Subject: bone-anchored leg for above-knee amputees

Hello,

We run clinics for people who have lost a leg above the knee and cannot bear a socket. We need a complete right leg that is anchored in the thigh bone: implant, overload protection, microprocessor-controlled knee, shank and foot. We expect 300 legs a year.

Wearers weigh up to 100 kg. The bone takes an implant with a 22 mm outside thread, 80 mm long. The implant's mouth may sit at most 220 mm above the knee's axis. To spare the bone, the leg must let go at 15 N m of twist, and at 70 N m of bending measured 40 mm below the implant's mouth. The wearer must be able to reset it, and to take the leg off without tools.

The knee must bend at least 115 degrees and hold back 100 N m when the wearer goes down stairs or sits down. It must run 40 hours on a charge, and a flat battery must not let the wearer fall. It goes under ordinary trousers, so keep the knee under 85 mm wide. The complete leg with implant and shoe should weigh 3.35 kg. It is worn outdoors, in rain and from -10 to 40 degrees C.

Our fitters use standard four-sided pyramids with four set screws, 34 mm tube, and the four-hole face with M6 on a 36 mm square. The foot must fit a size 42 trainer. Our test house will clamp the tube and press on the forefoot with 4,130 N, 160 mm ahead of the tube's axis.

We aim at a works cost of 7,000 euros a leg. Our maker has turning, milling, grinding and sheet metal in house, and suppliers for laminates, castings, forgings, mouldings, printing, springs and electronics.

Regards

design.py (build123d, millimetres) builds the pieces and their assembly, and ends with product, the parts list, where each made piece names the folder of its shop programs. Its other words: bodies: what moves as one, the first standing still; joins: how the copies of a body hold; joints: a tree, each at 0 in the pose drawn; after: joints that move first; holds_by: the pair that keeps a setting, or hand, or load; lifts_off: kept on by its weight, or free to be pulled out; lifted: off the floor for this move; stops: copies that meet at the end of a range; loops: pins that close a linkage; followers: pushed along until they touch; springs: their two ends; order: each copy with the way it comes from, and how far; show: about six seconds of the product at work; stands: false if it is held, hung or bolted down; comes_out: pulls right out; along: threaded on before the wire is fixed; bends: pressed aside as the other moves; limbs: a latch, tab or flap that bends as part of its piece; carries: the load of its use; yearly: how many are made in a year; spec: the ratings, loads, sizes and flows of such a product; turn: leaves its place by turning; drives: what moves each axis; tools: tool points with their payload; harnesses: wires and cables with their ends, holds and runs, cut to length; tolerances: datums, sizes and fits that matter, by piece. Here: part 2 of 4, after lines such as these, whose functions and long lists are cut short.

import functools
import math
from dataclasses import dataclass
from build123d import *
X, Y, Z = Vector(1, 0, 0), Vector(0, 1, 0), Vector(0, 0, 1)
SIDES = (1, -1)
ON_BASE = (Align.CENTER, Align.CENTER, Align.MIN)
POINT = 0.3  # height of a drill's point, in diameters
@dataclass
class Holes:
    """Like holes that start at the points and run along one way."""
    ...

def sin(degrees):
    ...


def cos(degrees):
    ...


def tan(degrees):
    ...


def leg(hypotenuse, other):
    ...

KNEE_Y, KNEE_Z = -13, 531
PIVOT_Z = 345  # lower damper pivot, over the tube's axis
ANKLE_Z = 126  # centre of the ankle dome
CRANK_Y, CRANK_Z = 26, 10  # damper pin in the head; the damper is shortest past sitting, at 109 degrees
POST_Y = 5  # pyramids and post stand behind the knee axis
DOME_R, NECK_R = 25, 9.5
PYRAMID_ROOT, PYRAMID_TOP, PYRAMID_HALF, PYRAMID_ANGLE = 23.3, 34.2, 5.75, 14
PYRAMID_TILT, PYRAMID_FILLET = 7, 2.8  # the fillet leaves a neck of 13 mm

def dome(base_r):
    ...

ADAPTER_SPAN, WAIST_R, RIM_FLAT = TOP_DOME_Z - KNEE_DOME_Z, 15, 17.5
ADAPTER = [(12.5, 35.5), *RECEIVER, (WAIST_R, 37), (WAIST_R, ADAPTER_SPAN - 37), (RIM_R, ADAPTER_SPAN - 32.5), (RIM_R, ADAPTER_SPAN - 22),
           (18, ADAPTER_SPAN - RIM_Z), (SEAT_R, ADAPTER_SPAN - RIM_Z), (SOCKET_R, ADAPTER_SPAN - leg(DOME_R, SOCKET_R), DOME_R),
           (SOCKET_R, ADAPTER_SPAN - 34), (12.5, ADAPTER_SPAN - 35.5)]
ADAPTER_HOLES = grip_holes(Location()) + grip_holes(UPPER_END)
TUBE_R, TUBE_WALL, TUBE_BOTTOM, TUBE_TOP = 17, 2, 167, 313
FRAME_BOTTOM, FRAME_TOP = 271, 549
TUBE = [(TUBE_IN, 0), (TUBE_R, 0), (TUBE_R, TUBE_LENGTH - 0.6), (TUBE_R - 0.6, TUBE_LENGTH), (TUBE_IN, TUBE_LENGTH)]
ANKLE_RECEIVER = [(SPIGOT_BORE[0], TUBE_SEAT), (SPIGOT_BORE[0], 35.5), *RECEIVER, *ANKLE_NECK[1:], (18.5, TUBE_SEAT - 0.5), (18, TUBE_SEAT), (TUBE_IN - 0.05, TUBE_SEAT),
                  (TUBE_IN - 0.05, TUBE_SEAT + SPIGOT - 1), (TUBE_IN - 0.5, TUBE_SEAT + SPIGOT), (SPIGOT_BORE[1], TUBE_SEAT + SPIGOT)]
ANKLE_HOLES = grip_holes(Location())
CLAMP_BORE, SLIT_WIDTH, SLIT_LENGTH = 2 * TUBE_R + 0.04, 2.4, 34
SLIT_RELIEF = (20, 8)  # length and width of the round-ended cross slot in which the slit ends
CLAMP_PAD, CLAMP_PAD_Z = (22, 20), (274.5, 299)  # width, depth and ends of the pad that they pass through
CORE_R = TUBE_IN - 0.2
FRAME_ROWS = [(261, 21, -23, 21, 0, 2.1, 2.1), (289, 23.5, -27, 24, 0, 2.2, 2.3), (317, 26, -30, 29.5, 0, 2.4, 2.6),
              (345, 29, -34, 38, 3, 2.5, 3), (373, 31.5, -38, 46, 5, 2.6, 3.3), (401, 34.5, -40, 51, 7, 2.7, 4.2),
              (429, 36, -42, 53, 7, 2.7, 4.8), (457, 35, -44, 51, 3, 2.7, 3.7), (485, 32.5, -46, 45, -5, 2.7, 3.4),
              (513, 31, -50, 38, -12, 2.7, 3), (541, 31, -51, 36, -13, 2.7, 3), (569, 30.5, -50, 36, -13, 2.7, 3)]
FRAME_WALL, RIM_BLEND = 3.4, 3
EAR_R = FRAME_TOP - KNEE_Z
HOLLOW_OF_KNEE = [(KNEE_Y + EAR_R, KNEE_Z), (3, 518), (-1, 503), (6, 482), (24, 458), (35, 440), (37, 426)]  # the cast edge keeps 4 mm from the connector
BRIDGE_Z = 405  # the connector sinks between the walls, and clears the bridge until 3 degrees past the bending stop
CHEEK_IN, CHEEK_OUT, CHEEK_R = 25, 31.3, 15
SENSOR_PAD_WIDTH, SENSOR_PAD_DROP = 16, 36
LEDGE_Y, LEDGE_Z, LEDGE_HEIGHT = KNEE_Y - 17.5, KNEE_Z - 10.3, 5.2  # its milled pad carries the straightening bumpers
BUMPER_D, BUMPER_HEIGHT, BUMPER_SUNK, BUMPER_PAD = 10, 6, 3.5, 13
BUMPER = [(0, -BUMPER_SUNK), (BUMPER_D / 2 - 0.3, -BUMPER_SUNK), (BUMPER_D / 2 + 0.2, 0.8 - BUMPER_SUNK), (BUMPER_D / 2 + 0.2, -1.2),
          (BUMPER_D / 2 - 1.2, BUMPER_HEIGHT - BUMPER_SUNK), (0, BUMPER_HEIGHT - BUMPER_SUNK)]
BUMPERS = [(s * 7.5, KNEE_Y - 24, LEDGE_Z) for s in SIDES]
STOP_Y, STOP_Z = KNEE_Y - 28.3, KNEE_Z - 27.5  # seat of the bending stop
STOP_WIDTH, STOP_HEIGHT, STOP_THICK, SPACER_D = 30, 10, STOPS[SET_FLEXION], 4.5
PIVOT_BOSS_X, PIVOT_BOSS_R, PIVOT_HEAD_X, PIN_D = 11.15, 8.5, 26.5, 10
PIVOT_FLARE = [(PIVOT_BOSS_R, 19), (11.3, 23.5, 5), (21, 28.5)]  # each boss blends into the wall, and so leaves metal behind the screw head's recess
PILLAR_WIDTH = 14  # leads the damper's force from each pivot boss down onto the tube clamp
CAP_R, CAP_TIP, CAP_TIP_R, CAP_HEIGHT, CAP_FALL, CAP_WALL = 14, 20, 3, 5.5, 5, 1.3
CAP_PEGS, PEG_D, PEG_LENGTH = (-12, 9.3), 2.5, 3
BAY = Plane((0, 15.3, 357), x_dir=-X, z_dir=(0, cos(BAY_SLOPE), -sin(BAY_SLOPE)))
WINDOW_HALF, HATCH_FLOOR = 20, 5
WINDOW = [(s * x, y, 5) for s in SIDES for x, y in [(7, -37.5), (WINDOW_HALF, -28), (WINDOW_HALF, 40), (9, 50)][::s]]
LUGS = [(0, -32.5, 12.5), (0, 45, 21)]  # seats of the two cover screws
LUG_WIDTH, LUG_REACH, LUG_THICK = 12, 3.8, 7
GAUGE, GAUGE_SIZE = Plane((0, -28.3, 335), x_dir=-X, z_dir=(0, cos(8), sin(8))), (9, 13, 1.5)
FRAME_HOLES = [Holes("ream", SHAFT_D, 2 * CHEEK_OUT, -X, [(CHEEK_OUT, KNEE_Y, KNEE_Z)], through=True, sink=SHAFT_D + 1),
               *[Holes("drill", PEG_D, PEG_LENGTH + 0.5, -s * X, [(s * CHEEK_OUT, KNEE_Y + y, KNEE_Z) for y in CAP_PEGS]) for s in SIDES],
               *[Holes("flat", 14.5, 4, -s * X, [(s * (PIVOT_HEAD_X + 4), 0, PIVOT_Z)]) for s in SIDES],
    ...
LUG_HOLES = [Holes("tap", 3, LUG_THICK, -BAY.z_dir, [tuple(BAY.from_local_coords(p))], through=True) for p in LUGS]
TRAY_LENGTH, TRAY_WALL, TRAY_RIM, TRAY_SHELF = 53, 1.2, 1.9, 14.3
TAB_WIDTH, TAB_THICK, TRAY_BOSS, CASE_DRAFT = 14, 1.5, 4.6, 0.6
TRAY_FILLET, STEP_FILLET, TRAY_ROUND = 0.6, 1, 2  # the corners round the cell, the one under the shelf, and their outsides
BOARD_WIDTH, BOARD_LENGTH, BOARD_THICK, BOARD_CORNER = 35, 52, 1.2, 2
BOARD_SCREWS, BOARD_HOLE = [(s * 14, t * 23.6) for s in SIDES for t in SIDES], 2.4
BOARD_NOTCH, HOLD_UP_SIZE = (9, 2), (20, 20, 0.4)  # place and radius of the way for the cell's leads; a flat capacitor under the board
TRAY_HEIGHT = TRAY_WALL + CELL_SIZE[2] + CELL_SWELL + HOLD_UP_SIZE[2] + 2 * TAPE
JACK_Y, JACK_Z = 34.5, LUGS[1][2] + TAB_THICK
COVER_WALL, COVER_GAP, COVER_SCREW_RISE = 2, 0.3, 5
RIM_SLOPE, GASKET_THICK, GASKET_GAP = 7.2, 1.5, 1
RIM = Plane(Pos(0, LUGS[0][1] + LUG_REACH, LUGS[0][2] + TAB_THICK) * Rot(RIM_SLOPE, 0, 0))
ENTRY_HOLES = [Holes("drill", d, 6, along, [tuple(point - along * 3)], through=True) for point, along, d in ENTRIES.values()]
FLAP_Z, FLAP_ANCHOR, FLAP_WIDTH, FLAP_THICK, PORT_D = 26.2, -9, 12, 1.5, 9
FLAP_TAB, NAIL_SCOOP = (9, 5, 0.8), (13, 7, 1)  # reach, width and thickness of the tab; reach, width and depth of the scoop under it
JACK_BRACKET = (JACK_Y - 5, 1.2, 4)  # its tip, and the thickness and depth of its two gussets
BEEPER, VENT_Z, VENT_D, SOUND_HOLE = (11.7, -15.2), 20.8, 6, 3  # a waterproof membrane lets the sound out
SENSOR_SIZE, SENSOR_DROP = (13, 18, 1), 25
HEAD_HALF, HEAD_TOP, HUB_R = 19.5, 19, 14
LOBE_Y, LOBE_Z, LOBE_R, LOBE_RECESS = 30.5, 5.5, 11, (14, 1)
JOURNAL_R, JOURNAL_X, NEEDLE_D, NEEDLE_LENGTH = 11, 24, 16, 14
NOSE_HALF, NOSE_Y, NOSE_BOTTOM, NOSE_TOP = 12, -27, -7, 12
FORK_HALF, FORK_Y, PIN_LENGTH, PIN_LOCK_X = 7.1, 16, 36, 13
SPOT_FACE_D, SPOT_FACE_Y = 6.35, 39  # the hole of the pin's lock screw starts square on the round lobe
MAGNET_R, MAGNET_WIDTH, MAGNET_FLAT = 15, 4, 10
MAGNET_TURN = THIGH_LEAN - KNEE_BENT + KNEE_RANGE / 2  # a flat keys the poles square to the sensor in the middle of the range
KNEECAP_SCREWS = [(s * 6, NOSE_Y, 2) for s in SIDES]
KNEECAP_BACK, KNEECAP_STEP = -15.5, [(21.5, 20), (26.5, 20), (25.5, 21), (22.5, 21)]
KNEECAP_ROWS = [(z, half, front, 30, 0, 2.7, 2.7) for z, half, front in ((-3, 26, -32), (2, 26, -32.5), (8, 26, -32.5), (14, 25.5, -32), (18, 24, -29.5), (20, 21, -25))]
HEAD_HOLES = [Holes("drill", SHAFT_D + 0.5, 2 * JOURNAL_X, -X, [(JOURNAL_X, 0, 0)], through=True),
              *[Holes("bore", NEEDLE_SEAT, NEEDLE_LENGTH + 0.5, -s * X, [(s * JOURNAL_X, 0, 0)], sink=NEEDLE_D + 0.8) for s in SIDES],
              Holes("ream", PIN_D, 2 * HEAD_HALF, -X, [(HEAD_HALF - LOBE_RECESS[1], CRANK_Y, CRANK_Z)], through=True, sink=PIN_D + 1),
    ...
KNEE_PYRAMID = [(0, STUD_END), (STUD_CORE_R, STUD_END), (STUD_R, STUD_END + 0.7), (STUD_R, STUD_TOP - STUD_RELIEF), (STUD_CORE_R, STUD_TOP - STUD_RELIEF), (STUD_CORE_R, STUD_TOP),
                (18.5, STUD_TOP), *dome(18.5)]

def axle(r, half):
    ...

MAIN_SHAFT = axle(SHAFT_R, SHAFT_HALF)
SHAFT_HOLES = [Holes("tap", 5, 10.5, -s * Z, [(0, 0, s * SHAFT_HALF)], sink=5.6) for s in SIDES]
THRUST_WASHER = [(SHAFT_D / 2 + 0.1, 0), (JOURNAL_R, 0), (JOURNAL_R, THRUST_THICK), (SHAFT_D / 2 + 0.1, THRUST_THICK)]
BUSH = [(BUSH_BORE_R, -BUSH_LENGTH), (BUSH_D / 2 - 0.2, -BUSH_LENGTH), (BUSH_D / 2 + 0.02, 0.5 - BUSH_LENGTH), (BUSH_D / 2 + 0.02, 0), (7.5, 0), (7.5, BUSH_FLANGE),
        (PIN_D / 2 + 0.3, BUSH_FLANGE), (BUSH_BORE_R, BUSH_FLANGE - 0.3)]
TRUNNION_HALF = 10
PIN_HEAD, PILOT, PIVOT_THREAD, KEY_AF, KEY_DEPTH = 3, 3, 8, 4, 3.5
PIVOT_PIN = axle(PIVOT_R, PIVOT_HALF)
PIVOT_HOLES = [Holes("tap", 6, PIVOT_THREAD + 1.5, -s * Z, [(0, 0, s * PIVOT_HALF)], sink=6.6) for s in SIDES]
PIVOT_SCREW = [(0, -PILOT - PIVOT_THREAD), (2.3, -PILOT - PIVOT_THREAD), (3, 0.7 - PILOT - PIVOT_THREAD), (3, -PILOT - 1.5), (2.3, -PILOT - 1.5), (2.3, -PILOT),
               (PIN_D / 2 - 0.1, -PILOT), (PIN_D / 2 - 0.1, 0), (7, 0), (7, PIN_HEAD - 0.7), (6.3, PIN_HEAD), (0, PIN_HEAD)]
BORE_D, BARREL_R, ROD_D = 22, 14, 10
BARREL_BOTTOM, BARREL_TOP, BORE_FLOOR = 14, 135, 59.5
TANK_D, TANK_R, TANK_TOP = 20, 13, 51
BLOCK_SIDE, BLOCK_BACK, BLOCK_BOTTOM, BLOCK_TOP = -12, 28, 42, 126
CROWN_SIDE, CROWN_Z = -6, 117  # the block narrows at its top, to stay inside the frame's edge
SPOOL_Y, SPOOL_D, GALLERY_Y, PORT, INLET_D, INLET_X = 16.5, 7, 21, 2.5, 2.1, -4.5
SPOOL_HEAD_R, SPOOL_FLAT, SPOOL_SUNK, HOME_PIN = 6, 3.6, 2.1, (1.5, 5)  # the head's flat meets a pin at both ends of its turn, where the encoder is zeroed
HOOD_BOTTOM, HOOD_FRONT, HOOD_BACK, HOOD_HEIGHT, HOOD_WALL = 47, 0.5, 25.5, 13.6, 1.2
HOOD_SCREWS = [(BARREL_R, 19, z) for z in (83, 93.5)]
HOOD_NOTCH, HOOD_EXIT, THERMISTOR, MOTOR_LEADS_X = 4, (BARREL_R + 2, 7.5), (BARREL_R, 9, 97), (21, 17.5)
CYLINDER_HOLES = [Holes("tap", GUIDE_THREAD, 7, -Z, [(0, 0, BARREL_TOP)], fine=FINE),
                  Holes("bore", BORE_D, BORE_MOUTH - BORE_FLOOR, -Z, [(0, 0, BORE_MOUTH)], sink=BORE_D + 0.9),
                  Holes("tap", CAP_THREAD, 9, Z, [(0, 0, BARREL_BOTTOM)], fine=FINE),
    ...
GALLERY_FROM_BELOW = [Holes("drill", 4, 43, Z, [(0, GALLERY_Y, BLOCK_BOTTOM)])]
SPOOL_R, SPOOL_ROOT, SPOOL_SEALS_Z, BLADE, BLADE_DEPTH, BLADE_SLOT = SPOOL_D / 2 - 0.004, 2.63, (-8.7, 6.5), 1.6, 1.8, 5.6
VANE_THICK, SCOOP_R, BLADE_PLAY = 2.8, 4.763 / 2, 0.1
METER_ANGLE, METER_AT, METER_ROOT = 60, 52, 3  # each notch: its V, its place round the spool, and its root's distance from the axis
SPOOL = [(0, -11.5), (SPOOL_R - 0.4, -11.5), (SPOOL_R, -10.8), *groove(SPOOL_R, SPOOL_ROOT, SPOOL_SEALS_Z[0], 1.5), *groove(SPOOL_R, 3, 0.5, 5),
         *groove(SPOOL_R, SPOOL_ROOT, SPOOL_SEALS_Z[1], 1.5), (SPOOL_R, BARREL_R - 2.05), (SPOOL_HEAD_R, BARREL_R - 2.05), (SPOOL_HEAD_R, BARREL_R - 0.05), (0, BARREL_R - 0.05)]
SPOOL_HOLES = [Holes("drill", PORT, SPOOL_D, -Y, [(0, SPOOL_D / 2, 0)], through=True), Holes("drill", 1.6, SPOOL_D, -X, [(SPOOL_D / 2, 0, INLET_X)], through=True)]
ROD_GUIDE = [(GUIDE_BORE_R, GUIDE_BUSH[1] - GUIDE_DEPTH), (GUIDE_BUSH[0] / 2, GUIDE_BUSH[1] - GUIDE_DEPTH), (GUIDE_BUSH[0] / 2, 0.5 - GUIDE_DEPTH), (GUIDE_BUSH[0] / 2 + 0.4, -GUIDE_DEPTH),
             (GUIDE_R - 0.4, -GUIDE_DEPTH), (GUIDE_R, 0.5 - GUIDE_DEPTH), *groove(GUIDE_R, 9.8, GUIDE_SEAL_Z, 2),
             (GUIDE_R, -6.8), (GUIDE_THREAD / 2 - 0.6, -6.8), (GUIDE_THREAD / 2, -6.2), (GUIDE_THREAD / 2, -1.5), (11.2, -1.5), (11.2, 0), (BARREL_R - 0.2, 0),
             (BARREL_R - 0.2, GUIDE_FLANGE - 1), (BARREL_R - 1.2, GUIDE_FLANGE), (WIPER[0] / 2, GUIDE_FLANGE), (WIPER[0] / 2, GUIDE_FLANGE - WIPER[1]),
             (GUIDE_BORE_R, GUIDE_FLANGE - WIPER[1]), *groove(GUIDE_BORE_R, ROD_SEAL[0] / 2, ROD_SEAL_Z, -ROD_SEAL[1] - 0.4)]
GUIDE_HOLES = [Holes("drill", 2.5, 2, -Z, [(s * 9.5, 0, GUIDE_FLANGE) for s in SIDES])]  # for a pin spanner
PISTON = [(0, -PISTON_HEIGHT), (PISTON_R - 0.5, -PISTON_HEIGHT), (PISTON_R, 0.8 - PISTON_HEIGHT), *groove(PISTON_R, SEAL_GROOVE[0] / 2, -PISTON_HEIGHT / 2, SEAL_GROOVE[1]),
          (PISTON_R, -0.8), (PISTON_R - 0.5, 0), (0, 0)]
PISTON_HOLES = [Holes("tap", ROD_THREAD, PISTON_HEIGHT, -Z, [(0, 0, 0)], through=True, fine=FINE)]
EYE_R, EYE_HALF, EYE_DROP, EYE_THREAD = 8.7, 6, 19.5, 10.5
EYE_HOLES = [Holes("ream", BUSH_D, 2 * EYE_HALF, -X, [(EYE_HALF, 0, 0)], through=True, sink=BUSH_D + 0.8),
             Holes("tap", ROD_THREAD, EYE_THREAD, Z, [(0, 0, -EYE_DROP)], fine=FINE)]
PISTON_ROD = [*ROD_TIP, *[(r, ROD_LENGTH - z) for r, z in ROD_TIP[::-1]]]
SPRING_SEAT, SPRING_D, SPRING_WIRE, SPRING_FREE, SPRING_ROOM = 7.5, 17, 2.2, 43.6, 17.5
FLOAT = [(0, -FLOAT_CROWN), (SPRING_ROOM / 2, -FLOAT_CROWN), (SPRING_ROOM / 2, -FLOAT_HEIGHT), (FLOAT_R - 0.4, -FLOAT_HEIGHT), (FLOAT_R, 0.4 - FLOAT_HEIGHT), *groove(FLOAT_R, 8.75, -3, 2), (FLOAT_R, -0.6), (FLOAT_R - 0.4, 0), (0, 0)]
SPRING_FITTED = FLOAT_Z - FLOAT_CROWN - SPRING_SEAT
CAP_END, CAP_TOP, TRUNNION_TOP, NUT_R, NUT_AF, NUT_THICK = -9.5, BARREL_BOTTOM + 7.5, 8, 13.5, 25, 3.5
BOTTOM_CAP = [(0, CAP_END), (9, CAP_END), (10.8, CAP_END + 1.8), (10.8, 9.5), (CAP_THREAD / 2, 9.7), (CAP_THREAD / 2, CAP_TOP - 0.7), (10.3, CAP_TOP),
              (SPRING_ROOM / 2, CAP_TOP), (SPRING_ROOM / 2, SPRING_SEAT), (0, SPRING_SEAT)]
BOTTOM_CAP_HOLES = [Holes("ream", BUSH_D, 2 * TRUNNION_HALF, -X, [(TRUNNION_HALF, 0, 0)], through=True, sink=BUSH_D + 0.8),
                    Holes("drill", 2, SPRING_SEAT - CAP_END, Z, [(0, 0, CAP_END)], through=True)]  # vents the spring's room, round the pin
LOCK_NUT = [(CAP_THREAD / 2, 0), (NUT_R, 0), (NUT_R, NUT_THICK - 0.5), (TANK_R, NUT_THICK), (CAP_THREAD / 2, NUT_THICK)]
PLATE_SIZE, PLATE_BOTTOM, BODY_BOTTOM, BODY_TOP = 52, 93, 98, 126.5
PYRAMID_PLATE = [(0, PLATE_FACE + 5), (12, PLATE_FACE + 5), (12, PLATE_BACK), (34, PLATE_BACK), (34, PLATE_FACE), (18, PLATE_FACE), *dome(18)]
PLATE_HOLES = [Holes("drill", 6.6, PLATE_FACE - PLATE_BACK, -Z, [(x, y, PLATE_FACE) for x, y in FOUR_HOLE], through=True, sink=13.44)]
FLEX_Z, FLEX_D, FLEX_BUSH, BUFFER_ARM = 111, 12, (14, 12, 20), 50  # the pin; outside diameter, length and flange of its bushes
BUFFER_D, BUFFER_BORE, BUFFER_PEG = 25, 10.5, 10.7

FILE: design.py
ROCKER_HALF, ROCKER_HUB_R, PADDLE_HALF, ROCKER_FLANGE = 15, 12, 5.5, (19.5, 125, 129)  # radius, underside and top of the flange


@dataclass
class Buffer:
    """A rubber spring between the rocker's paddle and a wall of the keel."""
    side: int  # 1 behind the paddle
    free: float
    squeeze: float
    angle: float  # at which its peg lands

    @property
    def length(self):
        return self.free - self.squeeze

    @property
    def wall(self):
        return self.side * (PADDLE_HALF + self.length)

    def tip(self, z):
        """A point of the peg's slanted end, about the pin."""
        return (self.wall + self.side * z * sin(self.angle)) / cos(self.angle), z


TOE_BUFFER, HEEL_BUFFER = Buffer(1, 25, 0.3, 10), Buffer(-1, 32, 1.5, 14)  # 500 and 110 N/mm
TOE_WIDTH, TOE_CORNER, TOE_SPLIT, TOE_Y, TOE_Z, ARCH_Y, PAD_Y, HEEL_Y, HEEL_Z = 54, 16, (3.2, 70), -186, 25, -122, 40, 55, 38
LEAF = [(TOE_Y, TOE_Z + 2.5), (ARCH_Y, TOE_Z + 6.8)]  # its upper face
KEEL_HALF, KEEL_WAIST, KEEL_EAR_R, KEEL_EAR_X, KEEL_WEB, KEEL_FLANGE = 18.5, (-112, -62), 12, 21.5, 3, 2.5
WELL_HALF, WELL_CORNER, KEEL_FRONT, KEEL_BACK = ROCKER_HALF + 1.1, 5.6, HEEL_BUFFER.wall - 4, TOE_BUFFER.wall + 6
INSTEP_SLOPE, INSTEP_FOOT, BACK_SLOPE, BACK_TOP = 42, 34.5, -58, 76


def ear_line(slope, z, inset=0):
    """A point of the side view, on the line that leaves the keel's ear at this slope."""
    return ((z - FLEX_Z) * cos(slope) - KEEL_EAR_R + inset) / sin(slope), z


def arch(y, rise=0):
    """A point of the side view, so far over the keel's sloping underside."""
    return y, TOE_Z + (y - ARCH_Y) * (HEEL_Z - TOE_Z) / (PAD_Y - ARCH_Y) + rise


HEEL_LIP = [(HEEL_Y, HEEL_Z + 3), (KEEL_BACK, HEEL_Z + 6.5)]
KEEL_SIDE = [(TOE_Y, TOE_Z, 1), (ARCH_Y, TOE_Z, 200), (PAD_Y, HEEL_Z), (HEEL_Y, HEEL_Z, 1), (*HEEL_LIP[0], 1), (*HEEL_LIP[1], 8), (KEEL_BACK, BACK_TOP),
             *[ear_line(slope, FLEX_Z + KEEL_EAR_R * cos(slope)) for slope in (BACK_SLOPE, INSTEP_SLOPE)], (*ear_line(INSTEP_SLOPE, INSTEP_FOOT), 40), LEAF[1], (*LEAF[0], 1)]
WEB_SIDE = [(*ear_line(INSTEP_SLOPE, 29, KEEL_FLANGE), 7.5), (*arch(KEEL_FRONT, KEEL_FLANGE), WELL_CORNER), (KEEL_FRONT, 87.8, WELL_CORNER)]
KEEL_HOLES = [Holes("ream", FLEX_D, 2 * KEEL_EAR_X, -X, [(KEEL_EAR_X, 0, FLEX_Z)], through=True, sink=FLEX_D + 0.8)]
KEEL_WINDOW = (-8, 69, 32)  # place and diameter; the buffers are checked through it
FLEX_HALF, FLEX_R = KEEL_EAR_X - 0.05, FLEX_D / 2 - 0.005
ANKLE_PIN = axle(FLEX_R, FLEX_HALF)
ANKLE_PIN_HOLES = [Holes("tap", 5, 10.5, -s * Z, [(0, 0, s * FLEX_HALF)], sink=5.6) for s in SIDES]
# The foot adapter is screwed down on the rocker's flange at 100 N m; its thread is timed to the flats, and a set screw locks it.
ADAPTER_THREAD, ADAPTER_PITCH, ADAPTER_DEPTH, ADAPTER_RELIEF, ROCKER_BORE = 33, 1.5, 12, 2.3, 20
BRIM_R, BRIM_Z, SOCK_TOP = 22, (8, 13), 136
ADAPTER_SEAT = ROCKER_FLANGE[2] - ANKLE_Z
ADAPTER_ROOF, ADAPTER_LOCK_Z = ADAPTER_SEAT + ADAPTER_DEPTH + 0.5, ADAPTER_SEAT + 4.5
ADAPTER_VAULT = (9, ADAPTER_ROOF + 2.5)
FOOT_ADAPTER = [(0, ADAPTER_VAULT[1]), ADAPTER_VAULT, (15, ADAPTER_ROOF), (ADAPTER_THREAD / 2 + 0.1, ADAPTER_ROOF), (ADAPTER_THREAD / 2 + 0.1, ADAPTER_ROOF - ADAPTER_RELIEF),
                (ADAPTER_THREAD / 2, ADAPTER_ROOF - ADAPTER_RELIEF), (ADAPTER_THREAD / 2, ADAPTER_SEAT), (ROCKER_FLANGE[0], ADAPTER_SEAT), *[(BRIM_R, z) for z in BRIM_Z],
                (BRIM_R - 2, leg(DOME_R, 19.5)), *dome(19.5)]
ROCKER_UNDER, ROCKER_SEAT = (z - FLEX_Z for z in ROCKER_FLANGE[1:])
ROCKER_TOP = ROCKER_SEAT + ADAPTER_DEPTH
ROCKER_HEAD = [(0, ROCKER_UNDER), (ROCKER_FLANGE[0], ROCKER_UNDER), (ROCKER_FLANGE[0], ROCKER_SEAT), (15.4, ROCKER_SEAT), (15.4, ROCKER_SEAT + ADAPTER_RELIEF),
               (ADAPTER_THREAD / 2, ROCKER_SEAT + ADAPTER_RELIEF), (ADAPTER_THREAD / 2, ROCKER_TOP - 1), (ADAPTER_THREAD / 2 - 1, ROCKER_TOP), (ROCKER_BORE / 2, ROCKER_TOP),
               (ROCKER_BORE / 2, ROCKER_SEAT + 1), (0, ROCKER_SEAT + 1)]
PADDLE_WIDTH, PADDLE_END = BUFFER_D + 1, -BUFFER_ARM - BUFFER_D / 2
ROCKER_SIDE = [(s * y, *rest) for s in SIDES for y, *rest in [(ROCKER_FLANGE[0], ROCKER_SEAT), (ROCKER_FLANGE[0], ROCKER_UNDER), (ROCKER_HUB_R, ROCKER_UNDER, 5), (ROCKER_HUB_R, -9, 20),
                                                              (PADDLE_HALF, -34, 25), (PADDLE_HALF, PADDLE_END)][::s]]
ROCKER_HOLES = [Holes("bore", FLEX_BUSH[0], 2 * ROCKER_HALF, -X, [(ROCKER_HALF, 0, 0)], through=True, sink=FLEX_BUSH[0] + 1),
                Holes("drill", 8, PADDLE_WIDTH, -X, [(PADDLE_WIDTH / 2, 0, -18)], through=True)]
FOOT_ADAPTER_HOLES = [Holes("tap", 4, BRIM_R - ADAPTER_THREAD / 2 + 0.5, -Y, [(0, BRIM_R, ADAPTER_LOCK_Z)], through=True)]
# The foam grips the keel's flanks, and holds its ends down on the sole and its heel pad.
SHELL_WALL, SHELL_SOLE, HEEL_PAD, SHELL_TOP, SHELL_GRIP = 5, 6, 8, 98, 0.3
SHELL_GRIPS = ((TOE_WIDTH / 2, (TOE_Y, ARCH_Y)), (KEEL_HALF, (0, HEEL_Y)))
TREAD = [(-230, TOE_Z), (-60, TOE_Z), (PAD_Y, HEEL_Z), (100, HEEL_Z)]
INSOLE = [(y, z - (SHELL_SOLE if y < 0 else HEEL_PAD)) for y, z in TREAD]
POCKET_SIDE = [(TOE_Y, 0), (HEEL_Y, 0), HEEL_LIP[0], (*HEEL_LIP[1], 8), (KEEL_BACK, 130), (-30, 130), (-70, 72, 60), LEAF[0]]
LAST_ROWS = [(10, 42, -196, 62, -110, 2.5, 3), (25, 44, -200, 66, -110, 2.5, 3), (40, 43, -190, 67, -100, 2.5, 3), (55, 40, -150, 66, -65, 2.3, 2.8),
             (70, 37, -112, 63, -35, 2.1, 2.6), (85, 34, -84, 59, -15, 2, 2.5), (100, 32, -60, 56, 0, 2, 2.5), (115, 31, -43, 56, 5, 2, 2.5),
             (130, 30, -33, 57, 8, 2, 2.5), (145, 29, -29, 58, 10, 2, 2.5)]
SOCK_ROWS = [(SHELL_TOP, 32.4, -63.1, 56.4, -2, 2, 2.5), (112, 30, -41, 48, 5, 2, 2.6), (124, 28, -30, 39, 7, 2, 3), (SOCK_TOP, 26, -24, 28, 7, 2.2, 3.5)]

# ---------------------------------------------------------------- trainer
SHOE_ROWS = [(8, 49, -205, 79, -115, 2.6, 2.7), (24, 51, -210, 81, -115, 2.6, 2.7), (40, 50, -208, 82, -110, 2.6, 2.7), (52, 47, -190, 81, -95, 2.4, 2.7),
             (65, 45, -146, 78, -65, 2.2, 2.6), (80, 42, -113, 74, -35, 2.2, 2.5), (95, 39, -87, 70, -15, 2.2, 2.4), (110, 36, -65, 67, 0, 2.2, 2.4),
             (125, 34, -50, 66, 5, 2.2, 2.4), (146, 32, -36, 66, 10, 2.2, 2.4)]
SOLE_ROWS = [(0, 51, -207, 89, -115, 2.6, 3), (14, 53, -212, 91, -115, 2.6, 3), (28, 53, -213, 89, -115, 2.6, 3), (42, 52, -210, 85, -110, 2.6, 2.8), (56, 49, -195, 83, -95, 2.5, 2.7)]
SOLE_SIDE = [(-225, 18), (-165, 0, 150), (-60, 0, 20), (-35, 7, 30), (-10, 0, 20), (72, 0, 30), (95, 6), (95, 54), (20, 44, 100), (-70, 22, 100), (-165, 17, 150), (-225, 30)]
COLLAR_LINE = [(-60, 160), (-60, 148), (-29, 143, 9), (-22, 108, 8), (15, 97, 22), (45, 120, 12), (90, 116), (90, 160)]
MUDGUARD_LINE = [(-230, 0), (-230, 53), (-180, 47, 40), (-145, 42, 30), (-115, 50, 20), (-65, 26), (-65, 0)]
COUNTER_LINE = [(-5, 20), (25, 70, 40), (45, 112), (100, 112), (100, 20)]
SHOE_TONGUE = (31, 27, 114)  # half width, rise and level of its rounded end
EYESTAY = [(-28, 150), (-28, 73, 14), (28, 73, 14), (28, 150)]
LACES_Z, LOOP_X, LOOP_SIZE = (82, 93, 104, 115), 21, (11, 10, 4)
EYELET = (30.5, 112, 4, 2.2)  # place, and outer and inner radius
THROAT_PIPING = [(0, 71.5), (12, 71.5), (21, 72), (27, 73.5)]  # from the middle outward, on the instep
HEEL_ROLL = [(0, 61.5, 121), (15, 58.5, 121.5), (25.5, 47, 120), (32, 33, 111), (35, 23, 101.5)]  # the padded collar
CLIP_SIDE = [(-25, 19), (45, 31, 60), (95, 34), (95, 49), (20, 39, 100)]  # stiffens the heel over its cushion
CUSHION_SIDE = [(-12, 7), (95, 9), (95, 29), (45, 25, 60), (-8, 13)]
TOE_TIP = (22, 15, 35)  # width, height and level of the outsole's turned-up tip


# ================================================================ sketches and features
def half_section(profile):
    """A turned piece's half section from (radius, height) corners; a third number reaches that corner by an arc."""
    with BuildSketch(Plane.XZ) as sketch:
        with BuildLine():
            for a, b in zip(profile, profile[1:] + profile[:1]):
                if len(b) == 3:
                    RadiusArc(a[:2], b[:2], b[2])
                else:
                    Line(a[:2], b[:2])
        make_face()
    return sketch.sketch


def outline(plane, corners):
    """A polygon; a third number rounds that corner."""
    with BuildSketch(plane) as sketch:
        with BuildLine():
            Polyline(*[c[:2] for c in corners], close=True)
        make_face()
        for corner in corners:
            if len(corner) == 3:
                fillet(sketch.vertices().sort_by_distance((*corner[:2], 0))[0], corner[2])
    return sketch.sketch


def section(row, wall=0):
    """A level oval, drawn in by the wall."""
    z, half, front, back, widest, full_front, full_back = row
    points = []
    for angle in range(0, 360, 15):
        reach, n = (back - widest - wall, full_back) if angle < 180 else (widest - front - wall, full_front)
        k = (abs(cos(angle)) ** n + abs(sin(angle)) ** n) ** (-1 / n)
        points.append(Vector((half - wall) * k * cos(angle), widest + reach * k * sin(angle), z))
    return Face(Wire([Edge.make_spline(points, periodic=True, parameters=list(range(len(points) + 1)))]))


def lofted(rows, wall=0):
    with BuildPart() as part:
        loft([section(row, wall) for row in rows])
    return part.part


def across(corners, half=70):
    """A side view (y, z) drawn out to both sides."""
    with BuildPart() as part:
        extrude(outline(Plane.YZ.offset(-half), corners), 2 * half, dir=X)
    return part.part


def block(x, y, z, mode=Mode.ADD):
    """A box between pairs of coordinates."""
    with Locations((sum(x) / 2, sum(y) / 2, sum(z) / 2)):
        Box(abs(x[1] - x[0]), abs(y[1] - y[0]), abs(z[1] - z[0]), mode=mode)


def is_corner(solid, edge):
    """The two faces at this edge do not run smoothly into each other."""
    first, second = (face.normal_at(edge @ 0.5) for face in solid.faces() if edge in face.edges())
    return first.get_angle(second) > 30


def hole_shape(holes):
    r, depth = holes.d / 2, holes.depth
    mouth = [(holes.sink / 2, 0), (r, holes.sink / 2 - r)] if holes.sink else [(r, 0)]
    floor = [(0, depth)]
    if holes.kind == "drill" and not holes.through:
        floor = [(0, depth + POINT * holes.d)]
    if holes.kind == "tap" and not holes.through:
        core = holes.d - holes.pitch
        floor = [(core / 2, depth), (core / 2, holes.pilot_depth), (0, holes.pilot_depth + (0 if holes.fine else POINT * core))]
    with BuildPart() as part:
        revolve(half_section([(0, 0), *mouth, (r, depth), *floor]), Axis.Z)
    return part.part


def drill(hole_list):
    for holes in hole_list:
        shape = hole_shape(holes)
        with Locations(*[Plane(p, z_dir=holes.along) for p in holes.points]):
            add(shape, mode=Mode.SUBTRACT)


def hexagon(z, across_flats):
    with BuildSketch(Plane.XY.offset(z)) as sketch:
        RegularPolygon(across_flats / 2, 6, major_radius=False)
    return sketch.sketch


def key_hole(top):
    """The pilot of a broached hexagon socket."""
    return [Holes("drill", KEY_AF, KEY_DEPTH + 0.5, -Z, [(0, 0, top)])]


def pyramid_flats():
    rise = PYRAMID_TOP + 1 - PYRAMID_ROOT
    wedge = across([(PYRAMID_HALF, PYRAMID_ROOT, PYRAMID_FILLET), (12, PYRAMID_ROOT), (12, PYRAMID_TOP + 1), (PYRAMID_HALF + rise * tan(PYRAMID_ANGLE), PYRAMID_TOP + 1)], 12)
    with PolarLocations(0, 4):
        add(wedge, mode=Mode.SUBTRACT)


def teardrop(plane, inset=0):
    """The axis cap's outline; its tip points along -x of the plane."""
    big, small = CAP_R - inset, CAP_TIP_R - inset
    lean = math.degrees(math.asin((big - small) / CAP_TIP))
    root, tip = (-big * sin(lean), big * cos(lean)), (-CAP_TIP - small * sin(lean), small * cos(lean))
    with BuildSketch(plane) as sketch:
        with BuildLine():
            ThreePointArc((root[0], -root[1]), (big, 0), root)
            Line(root, tip)
            ThreePointArc(tip, (-CAP_TIP - small, 0), (tip[0], -tip[1]))
            Line((tip[0], -tip[1]), (root[0], -root[1]))
        make_face()
    return sketch.sketch


def window(inset=0):
    with BuildSketch(BAY.offset(HATCH_FLOOR)) as sketch:
        add(outline(Plane.XY, WINDOW))
        if inset:
            offset(amount=-inset)
    return sketch.sketch


def turned(profile, holes=()):
    with BuildPart() as part:
        revolve(half_section(profile), Axis.Z)
        drill(holes)
    return part.part


# ================================================================ frame and covers
def frame_opening():
    """All that lies above the rim and behind the hollow of the knee."""
    with BuildPart() as part:
        with BuildSketch(Plane.YZ.offset(-50)):
            with BuildLine():
                ear = RadiusArc((KNEE_Y, FRAME_TOP), HOLLOW_OF_KNEE[0], EAR_R)
                edge = Spline(*HOLLOW_OF_KNEE, tangents=[(0, -1), (0, -1)])
                drop = Line(edge @ 1, (HOLLOW_OF_KNEE[-1][0], BRIDGE_Z + 5))
                turn = RadiusArc(drop @ 1, (HOLLOW_OF_KNEE[-1][0] + 5, BRIDGE_Z), -5)
                Polyline(turn @ 1, (70, BRIDGE_Z), (70, 600), (-70, 600), (-70, FRAME_TOP), ear @ 0)
            make_face()
        extrude(amount=100, dir=X)
    return part.part


def frame_outside(stock=0):
    with BuildPart() as part:
        add(lofted(FRAME_ROWS))
        split(bisect_by=Plane.XY.offset(FRAME_TOP), keep=Keep.BOTTOM)
        fillet(part.faces().sort_by(Axis.Z)[-1].edges(), RIM_BLEND)
        revolve(half_section([(0, 250), (35, 250), (35, FRAME_BOTTOM + 9), (26, FRAME_BOTTOM + 9), (20.5, FRAME_BOTTOM, 12), (0, FRAME_BOTTOM)]), Axis.Z, mode=Mode.SUBTRACT)
        with BuildSketch(Plane((0, TUBE_R, CLAMP_PAD_Z[0]))):
            SlotOverall(*CLAMP_PAD)
        extrude(amount=CLAMP_PAD_Z[1] - CLAMP_PAD_Z[0])
        extrude(teardrop(Plane((-CHEEK_OUT - stock, KNEE_Y, KNEE_Z), x_dir=Y, z_dir=X), 0.3), 2 * (CHEEK_OUT + stock), dir=X)
    return part.part


def frame_room(stock=0):
    """The room inside the frame, between its cheeks, ledge, bosses and tube seat."""
    with BuildPart() as part:
        add(lofted(FRAME_ROWS, FRAME_WALL))
        funnel = TUBE_TOP - 12
        revolve(half_section([(0, 250), (40, 250), (40, funnel + 25), (CORE_R, funnel), (0, funnel)]), Axis.Z, mode=Mode.SUBTRACT)
        for s in SIDES:
            with BuildSketch(Plane((s * (CHEEK_IN - stock), KNEE_Y, KNEE_Z), x_dir=Y, z_dir=X)):
                Circle(CHEEK_R)
                if s < 0:
                    Rectangle(SENSOR_PAD_WIDTH, SENSOR_PAD_DROP, align=(Align.CENTER, Align.MAX))
            extrude(amount=s * 15, mode=Mode.SUBTRACT)
            boss = turned([(0, PIVOT_BOSS_X - stock), (PIVOT_BOSS_R, PIVOT_BOSS_X - stock), *PIVOT_FLARE, (0, PIVOT_FLARE[-1][1])])
            with Locations(Plane((0, 0, PIVOT_Z), x_dir=-Z, z_dir=s * X)):
                add(boss, mode=Mode.SUBTRACT)
            pillar = [(s * x, z) for x, z in ((CORE_R, PIVOT_Z), (CORE_R, funnel - 1), (40, funnel - 1), (40, PIVOT_Z))]
            extrude(outline(Plane.XZ, pillar), PILLAR_WIDTH / 2, both=True, mode=Mode.SUBTRACT)
        under = LEDGE_Z - LEDGE_HEIGHT
        add(across([(-60, LEDGE_Z - 1), (LEDGE_Y, LEDGE_Z - 1), (LEDGE_Y, under), (STOP_Y, STOP_Z + STOP_HEIGHT / 2 + 0.8), (STOP_Y, STOP_Z - 7), (-60, STOP_Z - 35)]), mode=Mode.SUBTRACT)
        with BuildSketch(GAUGE):
            RectangleRounded(GAUGE_SIZE[0] + 3, GAUGE_SIZE[1] + 3, 2)
        extrude(amount=-4, mode=Mode.SUBTRACT)
        with BuildSketch(Plane((0, BUMPERS[0][1], LEDGE_Z - 1))):
            SlotCenterToCenter(2 * BUMPERS[0][0], BUMPER_PAD)
        extrude(amount=1 + stock, mode=Mode.SUBTRACT)
        for _, y, z in LUGS:
            end = math.copysign(1, y)
            lug = [(y - end * (LUG_REACH + 1), z - LUG_THICK), (y + end * 4, z - LUG_THICK), (y + end * 14, z + 8), (y - end * (LUG_REACH + 1), z + 8)]
            add(BAY.location * across(lug, LUG_WIDTH / 2), mode=Mode.SUBTRACT)
    return part.part


def hatch(inset=0):
    """The way through the window, between its two lugs."""
    low, high = LUGS[0][1] + LUG_REACH, LUGS[1][1] - LUG_REACH
    with BuildSketch(BAY.offset(HATCH_FLOOR)) as sketch:
        with Locations((0, (low + high) / 2)):
            RectangleRounded(2 * (WINDOW_HALF - inset), high - low - 2 * inset, 4.2 - inset)
    return sketch.sketch


@functools.cache
def make_frame():
    with BuildPart() as rebate:
        extrude(window(), 40, dir=BAY.z_dir)
        add(BAY.location * across([(-50, LUGS[0][2]), (0, LUGS[0][2]), (0, LUGS[1][2]), (60, LUGS[1][2]), (60, 40), (-50, 40)]), mode=Mode.INTERSECT)
    with BuildPart() as part:
        add(frame_outside())
        add(frame_room(), mode=Mode.SUBTRACT)
        add(frame_opening(), mode=Mode.SUBTRACT)
        extrude(hatch(), 40, dir=BAY.z_dir, mode=Mode.SUBTRACT)
        add(rebate.part, mode=Mode.SUBTRACT)
        with BuildSketch(Plane((0, 0, FRAME_BOTTOM), x_dir=Z, z_dir=Y)):
            SlotOverall(2 * SLIT_LENGTH, SLIT_WIDTH)
            with Locations((SLIT_LENGTH, 0)):
                SlotOverall(*SLIT_RELIEF, rotation=90)
        extrude(amount=40, mode=Mode.SUBTRACT)
        drill(FRAME_HOLES + LUG_HOLES)
    return part.part


def cap_body(wall=0):
    """The teardrop; its crown falls toward the tip."""
    top = CAP_HEIGHT - wall
    crown = [(20, -1), (20, top), (-10, top, 30), (-30, top - CAP_FALL), (-30, -1)]
    with BuildPart() as part:
        extrude(teardrop(Plane.XY, wall), CAP_HEIGHT + 1, taper=6)
        extrude(outline(Plane.XZ, crown), 20, both=True, mode=Mode.INTERSECT)
        if not wall:
            upper = [e for f in part.faces() if f.normal_at().Z > 0.5 for e in f.edges()]
            fillet([e for e in upper if upper.count(e) == 1], 1.6)
    return part.part


def make_axis_cap():
    with BuildPart() as part:
        add(cap_body())
        add(cap_body(CAP_WALL), mode=Mode.SUBTRACT)
        peg = turned([(0, -PEG_LENGTH), (PEG_D / 2 - 0.3, -PEG_LENGTH), (PEG_D / 2 + 0.2, 1 - PEG_LENGTH), (PEG_D / 2 + 0.2, 1.5 - PEG_LENGTH), (PEG_D / 2 + 0.1, 1.8 - PEG_LENGTH),
                      (PEG_D / 2 + 0.1, 0), (PEG_D / 2 + 0.15, CAP_HEIGHT - 1), (0, CAP_HEIGHT - 1)])
        with Locations(*[(x, 0) for x in CAP_PEGS]):
            add(peg)
    return part.part


def case_plan(inset):
    return BAY.offset(HATCH_FLOOR).to_local_coords(hatch(COVER_GAP + inset))


def case_rim():
    with BuildSketch() as sketch:
        add(case_plan(0))
        add(case_plan(TRAY_RIM), mode=Mode.SUBTRACT)
    return sketch.sketch


def make_cover_gasket():
    with BuildPart() as part:
        extrude(Pos(0, 0.25 - RIM.origin.Y) * case_rim(), GASKET_THICK)
    return part.part

def cover_outside():
    """The cover with its hollow filled, down to the lower lug."""
    with BuildPart() as part:
        extrude(Pos(0, 0, LUGS[0][2] - HATCH_FLOOR) * BAY.to_local_coords(window(COVER_GAP)), 20, dir=Z, taper=CASE_DRAFT)
        add(BAY.to_local_coords(lofted(FRAME_ROWS)), mode=Mode.INTERSECT)
        with BuildSketch(Plane.XY.offset(FLAP_Z)):
            with Locations((FLAP_ANCHOR / 2, JACK_Y)):
                SlotCenterToCenter(-FLAP_ANCHOR, FLAP_WIDTH + 0.6)
        extrude(amount=10, mode=Mode.SUBTRACT)
        with BuildSketch(Plane.XY.offset(FLAP_Z - NAIL_SCOOP[2])):
            with Locations((FLAP_WIDTH / 2, JACK_Y)):
                RectangleRounded(NAIL_SCOOP[0] - FLAP_WIDTH / 2, NAIL_SCOOP[1], 0.8, align=(Align.MIN, Align.CENTER))
        extrude(amount=10, mode=Mode.SUBTRACT)
        with Locations((*BEEPER, VENT_Z)):
            Cylinder(VENT_D / 2 + 0.3, 5, align=ON_BASE, mode=Mode.SUBTRACT)
        with Locations(*[(x, y, z + COVER_SCREW_RISE) for x, y, z in LUGS]):
            add(turned([(0, -1.66), (1.7, -1.66), (3.5, 0.14), (3.6, 6), (0, 6)]), mode=Mode.SUBTRACT)
    return part.part


def make_rear_cover():
    with BuildPart() as lip:
        extrude(Pos(0, 0, RIM.origin.Z) * case_plan(0), 20, dir=Z, taper=-CASE_DRAFT)
        extrude(Pos(0, 0, RIM.origin.Z) * case_plan(TRAY_RIM), 20, dir=Z, taper=CASE_DRAFT, mode=Mode.SUBTRACT)
    with BuildPart() as under_lip:
        block((-30, 30), (LUGS[0][1] + LUG_REACH, LUGS[1][1] - LUG_REACH), (0, 40))
        split(bisect_by=RIM.offset(GASKET_GAP), keep=Keep.BOTTOM)
    with BuildPart() as room:
        add(BAY.to_local_coords(lofted(FRAME_ROWS, COVER_WALL)))
        with Locations(*[(x, y, z + TAB_THICK) for x, y, z in LUGS]):
            Cone(4.2, 4.4, 10, align=ON_BASE, mode=Mode.SUBTRACT)
        with BuildSketch(Plane.XY.offset(FLAP_Z - 2)):
            with Locations((FLAP_ANCHOR / 2, JACK_Y)):
                SlotCenterToCenter(-FLAP_ANCHOR, FLAP_WIDTH + 4)
            with Locations((0, JACK_Y)):
                Rectangle(2 * WINDOW_HALF, NAIL_SCOOP[1] + 3)
        extrude(amount=10, mode=Mode.SUBTRACT)
        with Locations((*BEEPER, VENT_Z - TAB_THICK)):
            Cylinder(VENT_D / 2 + 1.5, 10, align=ON_BASE, mode=Mode.SUBTRACT)
        add(lip.part, mode=Mode.SUBTRACT)
    with BuildPart() as part:
        add(cover_outside())
        add(room.part, mode=Mode.SUBTRACT)
        add(under_lip.part, mode=Mode.SUBTRACT)
        drill([Holes("flat", PORT_D, 5, -Z, [(0, JACK_Y, FLAP_Z)]), Holes("flat", 3, 5, -Z, [(FLAP_ANCHOR, JACK_Y, FLAP_Z)]), Holes("flat", SOUND_HOLE, 5, -Z, [(*BEEPER, VENT_Z)]),
               Holes("flat", 3.4, COVER_SCREW_RISE, Z, LUGS)])
    return part.part


def make_charging_flap():
    with BuildPart() as part:
        with BuildSketch():
            with Locations((FLAP_ANCHOR / 2, 0)):
                SlotCenterToCenter(-FLAP_ANCHOR, FLAP_WIDTH)
        extrude(amount=FLAP_THICK, taper=5)
        with BuildSketch():
            SlotOverall(2 * FLAP_TAB[0], FLAP_TAB[1])
        extrude(amount=FLAP_TAB[2], taper=5)
        with BuildSketch():
            Circle(PORT_D / 2 + 0.45)
        extrude(amount=-1.2, taper=20)
        with Locations((FLAP_ANCHOR, 0)):
            add(turned([(0, -4), (1, -4), (1.95, -2.4), (1.95, -2), (1.5, -2), (1.5, 0), (0, 0)]))  # barbed anchor
    return part.part


def tray(inset, floor, step, shelf, edge_r, step_r):
    """The carrier's tapered and rounded outside or inside; it steps up to a shelf, over the valve block."""
    lean = (shelf - floor) * tan(CASE_DRAFT)
    with BuildPart() as part:
        extrude(case_plan(inset + JACK_Z * tan(CASE_DRAFT)), 30, dir=Z, taper=-CASE_DRAFT)
        add(across([(-40, floor), (step - lean, floor), (step, shelf, step_r), (step + 20, shelf + 20 * tan(CASE_DRAFT)), (50, 30), (-40, 30)]), mode=Mode.INTERSECT)
        fillet([e for e in part.edges() if e.center().Z < JACK_Z and is_corner(part.part, e)], edge_r)
        split(bisect_by=RIM, keep=Keep.BOTTOM)
    return part.part


def carrier_outside():
    return tray(0, 0, TRAY_LENGTH / 2 + TAB_THICK, TRAY_SHELF - TRAY_RIM, TRAY_ROUND, STEP_FILLET)


def carrier_moulding():
    half, end, (tip, gusset, depth) = TAB_WIDTH / 2, LUGS[1][1] - LUG_REACH - TRAY_RIM, JACK_BRACKET
    step, lean = TRAY_LENGTH / 2, TRAY_ROUND * tan(CASE_DRAFT)
    with BuildPart() as part:
        add(carrier_outside())
        block((-half, half), (LUGS[0][1] - 4, LUGS[0][1] + LUG_REACH + 1), (LUGS[0][2], LUGS[0][2] + TAB_THICK))
        add(tray(TRAY_RIM, TRAY_WALL, step, TRAY_SHELF, TRAY_FILLET, TRAY_ROUND), mode=Mode.SUBTRACT)
        add(across([(step - lean, TRAY_SHELF - TRAY_ROUND), (step, TRAY_SHELF), (step + TRAY_ROUND, TRAY_SHELF + lean)], half))  # square where the mould's slide passes
        block((-half, half), (tip, LUGS[1][1] + 4), (LUGS[1][2], JACK_Z))
        with Locations(*[(s * (half - gusset), 0) for s in SIDES]):
            add(across([(tip, LUGS[1][2]), (end, LUGS[1][2] - depth), (end, LUGS[1][2])], gusset / 2))
        for x, y in BOARD_SCREWS:  # the bosses also hold the cell lengthwise
            with BuildSketch(Plane.XY.offset(TRAY_WALL)):
                SlotCenterPoint((x, y + math.copysign(0.7, y)), (x, y), TRAY_BOSS)
            extrude(amount=TRAY_HEIGHT - TRAY_WALL, dir=Z, taper=CASE_DRAFT)
            with Locations((x, y, TRAY_HEIGHT)):
                add(turned([(0, -7), (0.81, -7), (0.88, 0), (0, 0)]), mode=Mode.SUBTRACT)
        drill([Holes("flat", 3.9, TAB_THICK, Z, LUGS), Holes("flat", 6.2, TAB_THICK, -Z, [(0, JACK_Y, JACK_Z)])])
    return part.part


def make_carrier():
    with BuildPart() as part:
        add(carrier_moulding())
        drill(ENTRY_HOLES)
    return part.part


def make_main_board():
    with BuildPart() as part:
        with BuildSketch():
            RectangleRounded(BOARD_WIDTH, BOARD_LENGTH, BOARD_CORNER)
            with Locations(*BOARD_SCREWS):
                Circle(BOARD_HOLE / 2, mode=Mode.SUBTRACT)
            with Locations((BOARD_NOTCH[0], BOARD_LENGTH / 2)):
                Circle(BOARD_NOTCH[1], mode=Mode.SUBTRACT)
        extrude(amount=BOARD_THICK)
    return part.part


def make_sensor_board():
    with BuildPart() as part:
        Box(*SENSOR_SIZE, align=ON_BASE)
    return part.part


def make_bumper():
    return turned(BUMPER)


def make_bending_stop():
    with BuildPart() as part:
        with BuildSketch():
            RectangleRounded(STOP_WIDTH, STOP_HEIGHT, 2)
            Circle(SPACER_D / 2, mode=Mode.SUBTRACT)
        extrude(amount=STOP_THICK)
    return part.part


# ================================================================ knee joint
def magnet_key(flat):
    """All that lies beyond the flat of the magnet's journal."""
    with BuildPart() as part:
        with Locations(Rot(MAGNET_TURN, 0, 0)):
            block((-JOURNAL_X, -HEAD_HALF), (-flat - 3, -flat), (-JOURNAL_R, JOURNAL_R))
    return part.part


def make_knee_head():
    with BuildPart() as part:
        with BuildSketch(Plane.YZ) as side:
            Circle(HUB_R)
            with Locations((LOBE_Y, LOBE_Z)):
                Circle(LOBE_R)
            Polygon((-HUB_R, 0), (0, 0), (LOBE_Y, LOBE_Z), (LOBE_Y + LOBE_R * sin(19), LOBE_Z + LOBE_R * cos(19)), (25, HEAD_TOP), (-HUB_R, HEAD_TOP), align=None)
            waist = math.degrees(math.atan2(LOBE_Z, LOBE_Y))
            scoop = Vector(17.5, -13.3).rotate(Axis.Z, waist)
            Polygon((0, 0), (scoop.X, scoop.Y), (LOBE_Y, LOBE_Z), align=None)
            with Locations(scoop):
                Circle(8.2, mode=Mode.SUBTRACT)
        extrude(amount=HEAD_HALF, both=True)
        add(across([(0, 0), (-9, NOSE_BOTTOM - 3.5), (-13, NOSE_BOTTOM, 3), (NOSE_Y, NOSE_BOTTOM, 1), (NOSE_Y, NOSE_TOP, 3), (-HUB_R, NOSE_TOP, 5), (-HUB_R, HEAD_TOP), (0, HEAD_TOP)], NOSE_HALF))
        with BuildSketch(Plane.YZ):
            Circle(JOURNAL_R - 0.03)
        extrude(amount=JOURNAL_X, both=True)
        add(magnet_key(MAGNET_FLAT - 0.03), mode=Mode.SUBTRACT)
        block((-FORK_HALF, FORK_HALF), (FORK_Y, 50), (-20, 30), Mode.SUBTRACT)
        for s in SIDES:
            with BuildSketch(Plane.YZ.offset(s * HEAD_HALF)):
                SlotCenterPoint(((LOBE_Y + CRANK_Y) / 2, (LOBE_Z + CRANK_Z) / 2), (LOBE_Y, LOBE_Z), LOBE_RECESS[0])
            extrude(amount=-s * LOBE_RECESS[1], mode=Mode.SUBTRACT)
        with BuildSketch(Plane((PIN_LOCK_X, SPOT_FACE_Y, CRANK_Z), z_dir=Y)):
            Circle(SPOT_FACE_D / 2)
        extrude(amount=LOBE_R, mode=Mode.SUBTRACT)
        drill(HEAD_HOLES)
    return part.part


def make_knee_pyramid():
    with BuildPart() as part:
        revolve(half_section(KNEE_PYRAMID), Axis.Z)
        pyramid_flats()
    return part.part


def make_kneecap():
    with BuildPart() as part:
        add(lofted(KNEECAP_ROWS))
        with Locations((0, POST_Y)):
            add(turned(KNEECAP_STEP))
        block((-40, 40), (KNEECAP_BACK, 40), (-20, 30), Mode.SUBTRACT)
        add(across([(0, -20), (NOSE_Y, -20), (NOSE_Y, NOSE_TOP + 0.3, 2), (-19, NOSE_TOP + 0.3), (-14, NOSE_TOP + 3), (0, NOSE_TOP + 3)], NOSE_HALF + 0.3), mode=Mode.SUBTRACT)
        seat = turned([(0, -1), (1.7, -1), (1.7, 1.34), (3.5, 3.14), (3.5, 6), (0, 6)])
        with Locations(*[Plane(p, z_dir=-Y) for p in KNEECAP_SCREWS]):
            add(seat, mode=Mode.SUBTRACT)
    return part.part


def make_main_shaft():
    return turned(MAIN_SHAFT, SHAFT_HOLES)


def make_thrust_washer():
    return turned(THRUST_WASHER)


def make_pivot_bush():
    return turned(BUSH)


def make_pivot_pin():
    return turned(PIVOT_PIN, PIVOT_HOLES)


def make_pivot_screw():
    with BuildPart() as part:
        revolve(half_section(PIVOT_SCREW), Axis.Z)
        drill(key_hole(PIN_HEAD))
        extrude(hexagon(PIN_HEAD, KEY_AF), -KEY_DEPTH, mode=Mode.SUBTRACT)
    return part.part


# ================================================================ damper
def make_cylinder():
    with BuildPart() as part:
        for side, corner, bottom, top in ((BLOCK_SIDE, 4, BLOCK_BOTTOM, CROWN_Z), (CROWN_SIDE, 2, CROWN_Z, BLOCK_TOP)):
            with BuildSketch(Plane.XY.offset(bottom)) as plan:
                Circle(BARREL_R)
                add(outline(Plane.XY, [(BARREL_R, 0), (BARREL_R, BLOCK_BACK, 2), (side, BLOCK_BACK, corner), (side, 0)]))
                fillet(plan.vertices().sort_by_distance((side, leg(BARREL_R, side), 0))[0], 8.5)
            extrude(amount=top - bottom)
        with Locations((0, 0, BLOCK_TOP)):
            Cylinder(BARREL_R, BARREL_TOP - BLOCK_TOP, align=ON_BASE)
        with Locations((0, 0, BARREL_BOTTOM)):
            Cylinder(TANK_R, BLOCK_BOTTOM - BARREL_BOTTOM, align=ON_BASE)
        drill(CYLINDER_HOLES + GALLERY_FROM_BELOW)
    return part.part


def make_rod_guide():
    return turned(ROD_GUIDE, GUIDE_HOLES)


def make_piston():
    return turned(PISTON, PISTON_HOLES)


def make_piston_rod():
    return turned(PISTON_ROD)


def make_rod_eye():
    with BuildPart() as part:
        with BuildSketch(Plane.YZ) as side:
            Circle(EYE_R)
            Rectangle(2 * EYE_HALF + 1, EYE_DROP, align=(Align.CENTER, Align.MAX))
            fillet(side.vertices().filter_by_position(Axis.Y, -EYE_R, -1), 6)
        extrude(amount=EYE_HALF, both=True)
        drill(EYE_HOLES)
    return part.part


def make_reservoir_piston():
    return turned(FLOAT)


def make_reservoir_spring():
    return make_ring(SPRING_D - 2 * SPRING_WIRE, SPRING_D, SPRING_FITTED)


def make_bottom_cap():
    with BuildPart() as part:
        revolve(half_section(BOTTOM_CAP), Axis.Z)
        for s in SIDES:
            block((s * TRUNNION_HALF, s * 20), (-20, 20), (-20, TRUNNION_TOP), Mode.SUBTRACT)
        drill(BOTTOM_CAP_HOLES)
    return part.part


def make_lock_nut():
    with BuildPart() as part:
        revolve(half_section(LOCK_NUT), Axis.Z)
        Box(NUT_AF, 2 * NUT_R + 1, NUT_THICK, align=ON_BASE, mode=Mode.INTERSECT)
    return part.part


def make_throttle_spool():
    scoop = turned([(0, INLET_X - SCOOP_R), (SCOOP_R, INLET_X, -SCOOP_R), (SCOOP_R, 0), (0, SCOOP_R, -SCOOP_R)])
    with BuildPart() as notch:
        extrude(outline(Plane.XZ, [(0, INLET_X), *[(1, INLET_X + s * tan(METER_ANGLE / 2)) for s in SIDES]]), SPOOL_R, both=True)
    with BuildPart() as part:
        revolve(half_section(SPOOL), Axis.Z)
        with BuildSketch(Plane.XY.offset(BARREL_R)):
            SlotOverall(BLADE_SLOT, BLADE + BLADE_PLAY, rotation=90)
        extrude(amount=-BLADE_DEPTH, mode=Mode.SUBTRACT)
        block((SPOOL_FLAT, 10), (-10, 10), (0, BARREL_R), Mode.SUBTRACT)
        with PolarLocations(VANE_THICK / 2 + SCOOP_R, 2, start_angle=90):
            add(scoop, mode=Mode.SUBTRACT)
        with PolarLocations(METER_ROOT, 2, start_angle=METER_AT):
            add(notch.part, mode=Mode.SUBTRACT)
        drill(SPOOL_HOLES)
    return part.part


def make_motor_hood():
    middle = ((HOOD_FRONT + HOOD_BACK) / 2, (HOOD_BOTTOM + BLOCK_TOP) / 2)
    width, length = HOOD_BACK - HOOD_FRONT, BLOCK_TOP - HOOD_BOTTOM
    with BuildPart() as part:
        with BuildSketch(Plane.YZ.offset(BARREL_R)):
            with Locations(middle):
                RectangleRounded(width, length, 5)
        extrude(amount=HOOD_HEIGHT)
        chamfer(part.edges().group_by(Axis.X)[-1], 0.8)
        with BuildSketch(Plane.YZ.offset(BARREL_R)):
            with Locations(middle):
                RectangleRounded(width - 2 * HOOD_WALL, length - 2 * HOOD_WALL, 5 - HOOD_WALL)
            with Locations(*[p[1:] for p in HOOD_SCREWS]):
                Circle(3.4, mode=Mode.SUBTRACT)
        extrude(amount=HOOD_HEIGHT - HOOD_WALL, mode=Mode.SUBTRACT)
        with Locations((*HOOD_EXIT, HOOD_BOTTOM)):
            Box(HOOD_NOTCH, HOOD_NOTCH, 4 * HOOD_WALL, mode=Mode.SUBTRACT)  # the motors' leads are potted here
        drill([Holes("flat", 2.4, 2, X, HOOD_SCREWS), Holes("flat", 4.4, HOOD_HEIGHT, X, [(x + 2, y, z) for x, y, z in HOOD_SCREWS])])
    return part.part


# ================================================================ adapters, tube and foot
def make_double_adapter():
    with BuildPart() as part:
        revolve(half_section(ADAPTER), Axis.Z)
        Box(2 * RIM_FLAT, 2 * RIM_FLAT, 2 * ADAPTER_SPAN, rotation=(0, 0, 45), mode=Mode.INTERSECT)
        drill(ADAPTER_HOLES)
    return part.part


def make_tube():
    return turned(TUBE)


def make_ankle_receiver():
    return turned(ANKLE_RECEIVER, ANKLE_HOLES)


def make_foot_adapter():
    with BuildPart() as part:
        revolve(half_section(FOOT_ADAPTER), Axis.Z)
        pyramid_flats()
        drill(FOOT_ADAPTER_HOLES)
    return part.part


def keel_plan():
    side = [(TOE_WIDTH / 2, TOE_Y, TOE_CORNER), (TOE_WIDTH / 2, KEEL_WAIST[0], 60), (KEEL_HALF, KEEL_WAIST[1], 60), (KEEL_HALF, HEEL_Y, TOE_CORNER)]
    return outline(Plane.XY, [(s * x, y, r) for s in SIDES for x, y, r in side[::s]])


def make_toe_spring():
    """The keel: a leaf under the toes, an I-beam under the instep, and a well for the rocker between two ears."""
    with BuildPart() as part:
        add(across(KEEL_SIDE))
        extrude(keel_plan(), SOCK_TOP, dir=Z, mode=Mode.INTERSECT)
        with Locations((0, 0, FLEX_Z)):
            Cylinder(KEEL_EAR_R, 2 * KEEL_EAR_X, rotation=(0, 90, 0))
        for s in SIDES:
            extrude(outline(Plane.YZ.offset(s * KEEL_WEB / 2), WEB_SIDE), TOE_WIDTH, dir=s * X, mode=Mode.SUBTRACT)
        with BuildSketch():
            with Locations((0, (TOE_BUFFER.wall + HEEL_BUFFER.wall) / 2)):
                RectangleRounded(2 * WELL_HALF, TOE_BUFFER.wall - HEEL_BUFFER.wall, WELL_CORNER)
            with Locations((0, TOE_Y)):
                SlotOverall(TOE_SPLIT[1], TOE_SPLIT[0], rotation=90)
        extrude(amount=SOCK_TOP, mode=Mode.SUBTRACT)
        with Locations((0, *KEEL_WINDOW[:2])):
            Cylinder(KEEL_WINDOW[2] / 2, TOE_WIDTH, rotation=(0, 90, 0), mode=Mode.SUBTRACT)
        drill(KEEL_HOLES)
    return part.part


def make_ankle_rocker():
    with BuildPart() as part:
        add(across(ROCKER_SIDE, ROCKER_HALF))
        Cylinder(ROCKER_FLANGE[0], -2 * PADDLE_END, mode=Mode.INTERSECT)
        revolve(half_section(ROCKER_HEAD), Axis.Z)
        for s in SIDES:
            block((s * PADDLE_WIDTH / 2, s * ROCKER_HALF), (-20, 20), (PADDLE_END, -ROCKER_HUB_R), Mode.SUBTRACT)
        for buffer in (TOE_BUFFER, HEEL_BUFFER):
            with BuildSketch(Plane((0, 0, -BUFFER_ARM), z_dir=buffer.side * Y)):
                Circle(BUFFER_PEG / 2)
            extrude(amount=buffer.free)
            end = [buffer.tip(s * BUFFER_PEG - BUFFER_ARM) for s in SIDES]
            add(across([*end, *[(buffer.wall, z) for _, z in end[::-1]]]), mode=Mode.SUBTRACT)
        drill(ROCKER_HOLES)
    return part.part


def make_ankle_pin():
    return turned(ANKLE_PIN, ANKLE_PIN_HOLES)


def last(wall, floor, top):
    with BuildPart() as part:
        add(lofted(LAST_ROWS, wall))
        add(across([*floor, (floor[-1][0], top), (floor[0][0], top)]), mode=Mode.INTERSECT)
    return part.part


def shell_pocket():
    with BuildPart() as part:
        add(across(POCKET_SIDE))
        for s in SIDES:
            for half, length in SHELL_GRIPS:
                block((s * (half - SHELL_GRIP), s * 80), length, (0, SOCK_TOP), Mode.SUBTRACT)
        add(Pos(0, 0, -SHELL_WALL / 2) * lofted(LAST_ROWS, SHELL_WALL), mode=Mode.INTERSECT)
    return part.part


def make_foot_shell():
    # The sole is moulded apart and cemented on, so that the last can be drawn
    with BuildPart() as part:
        add(last(0, TREAD, SHELL_TOP))
        add(shell_pocket(), mode=Mode.SUBTRACT)
    return part.part


def make_shell_sole():
    with BuildPart() as part:
        add(lofted(LAST_ROWS))
        add(across(INSOLE + TREAD[::-1]), mode=Mode.INTERSECT)
    return part.part

# ================================================================ connector and implant
def make_pyramid_plate():
    with BuildPart() as part:
        revolve(half_section(PYRAMID_PLATE), Axis.Z)
        with BuildSketch():
            RectangleRounded(PLATE_SIZE, PLATE_SIZE, 8)
        extrude(amount=PYRAMID_TOP, mode=Mode.INTERSECT)
        pyramid_flats()
        drill(PLATE_HOLES)
    return part.part
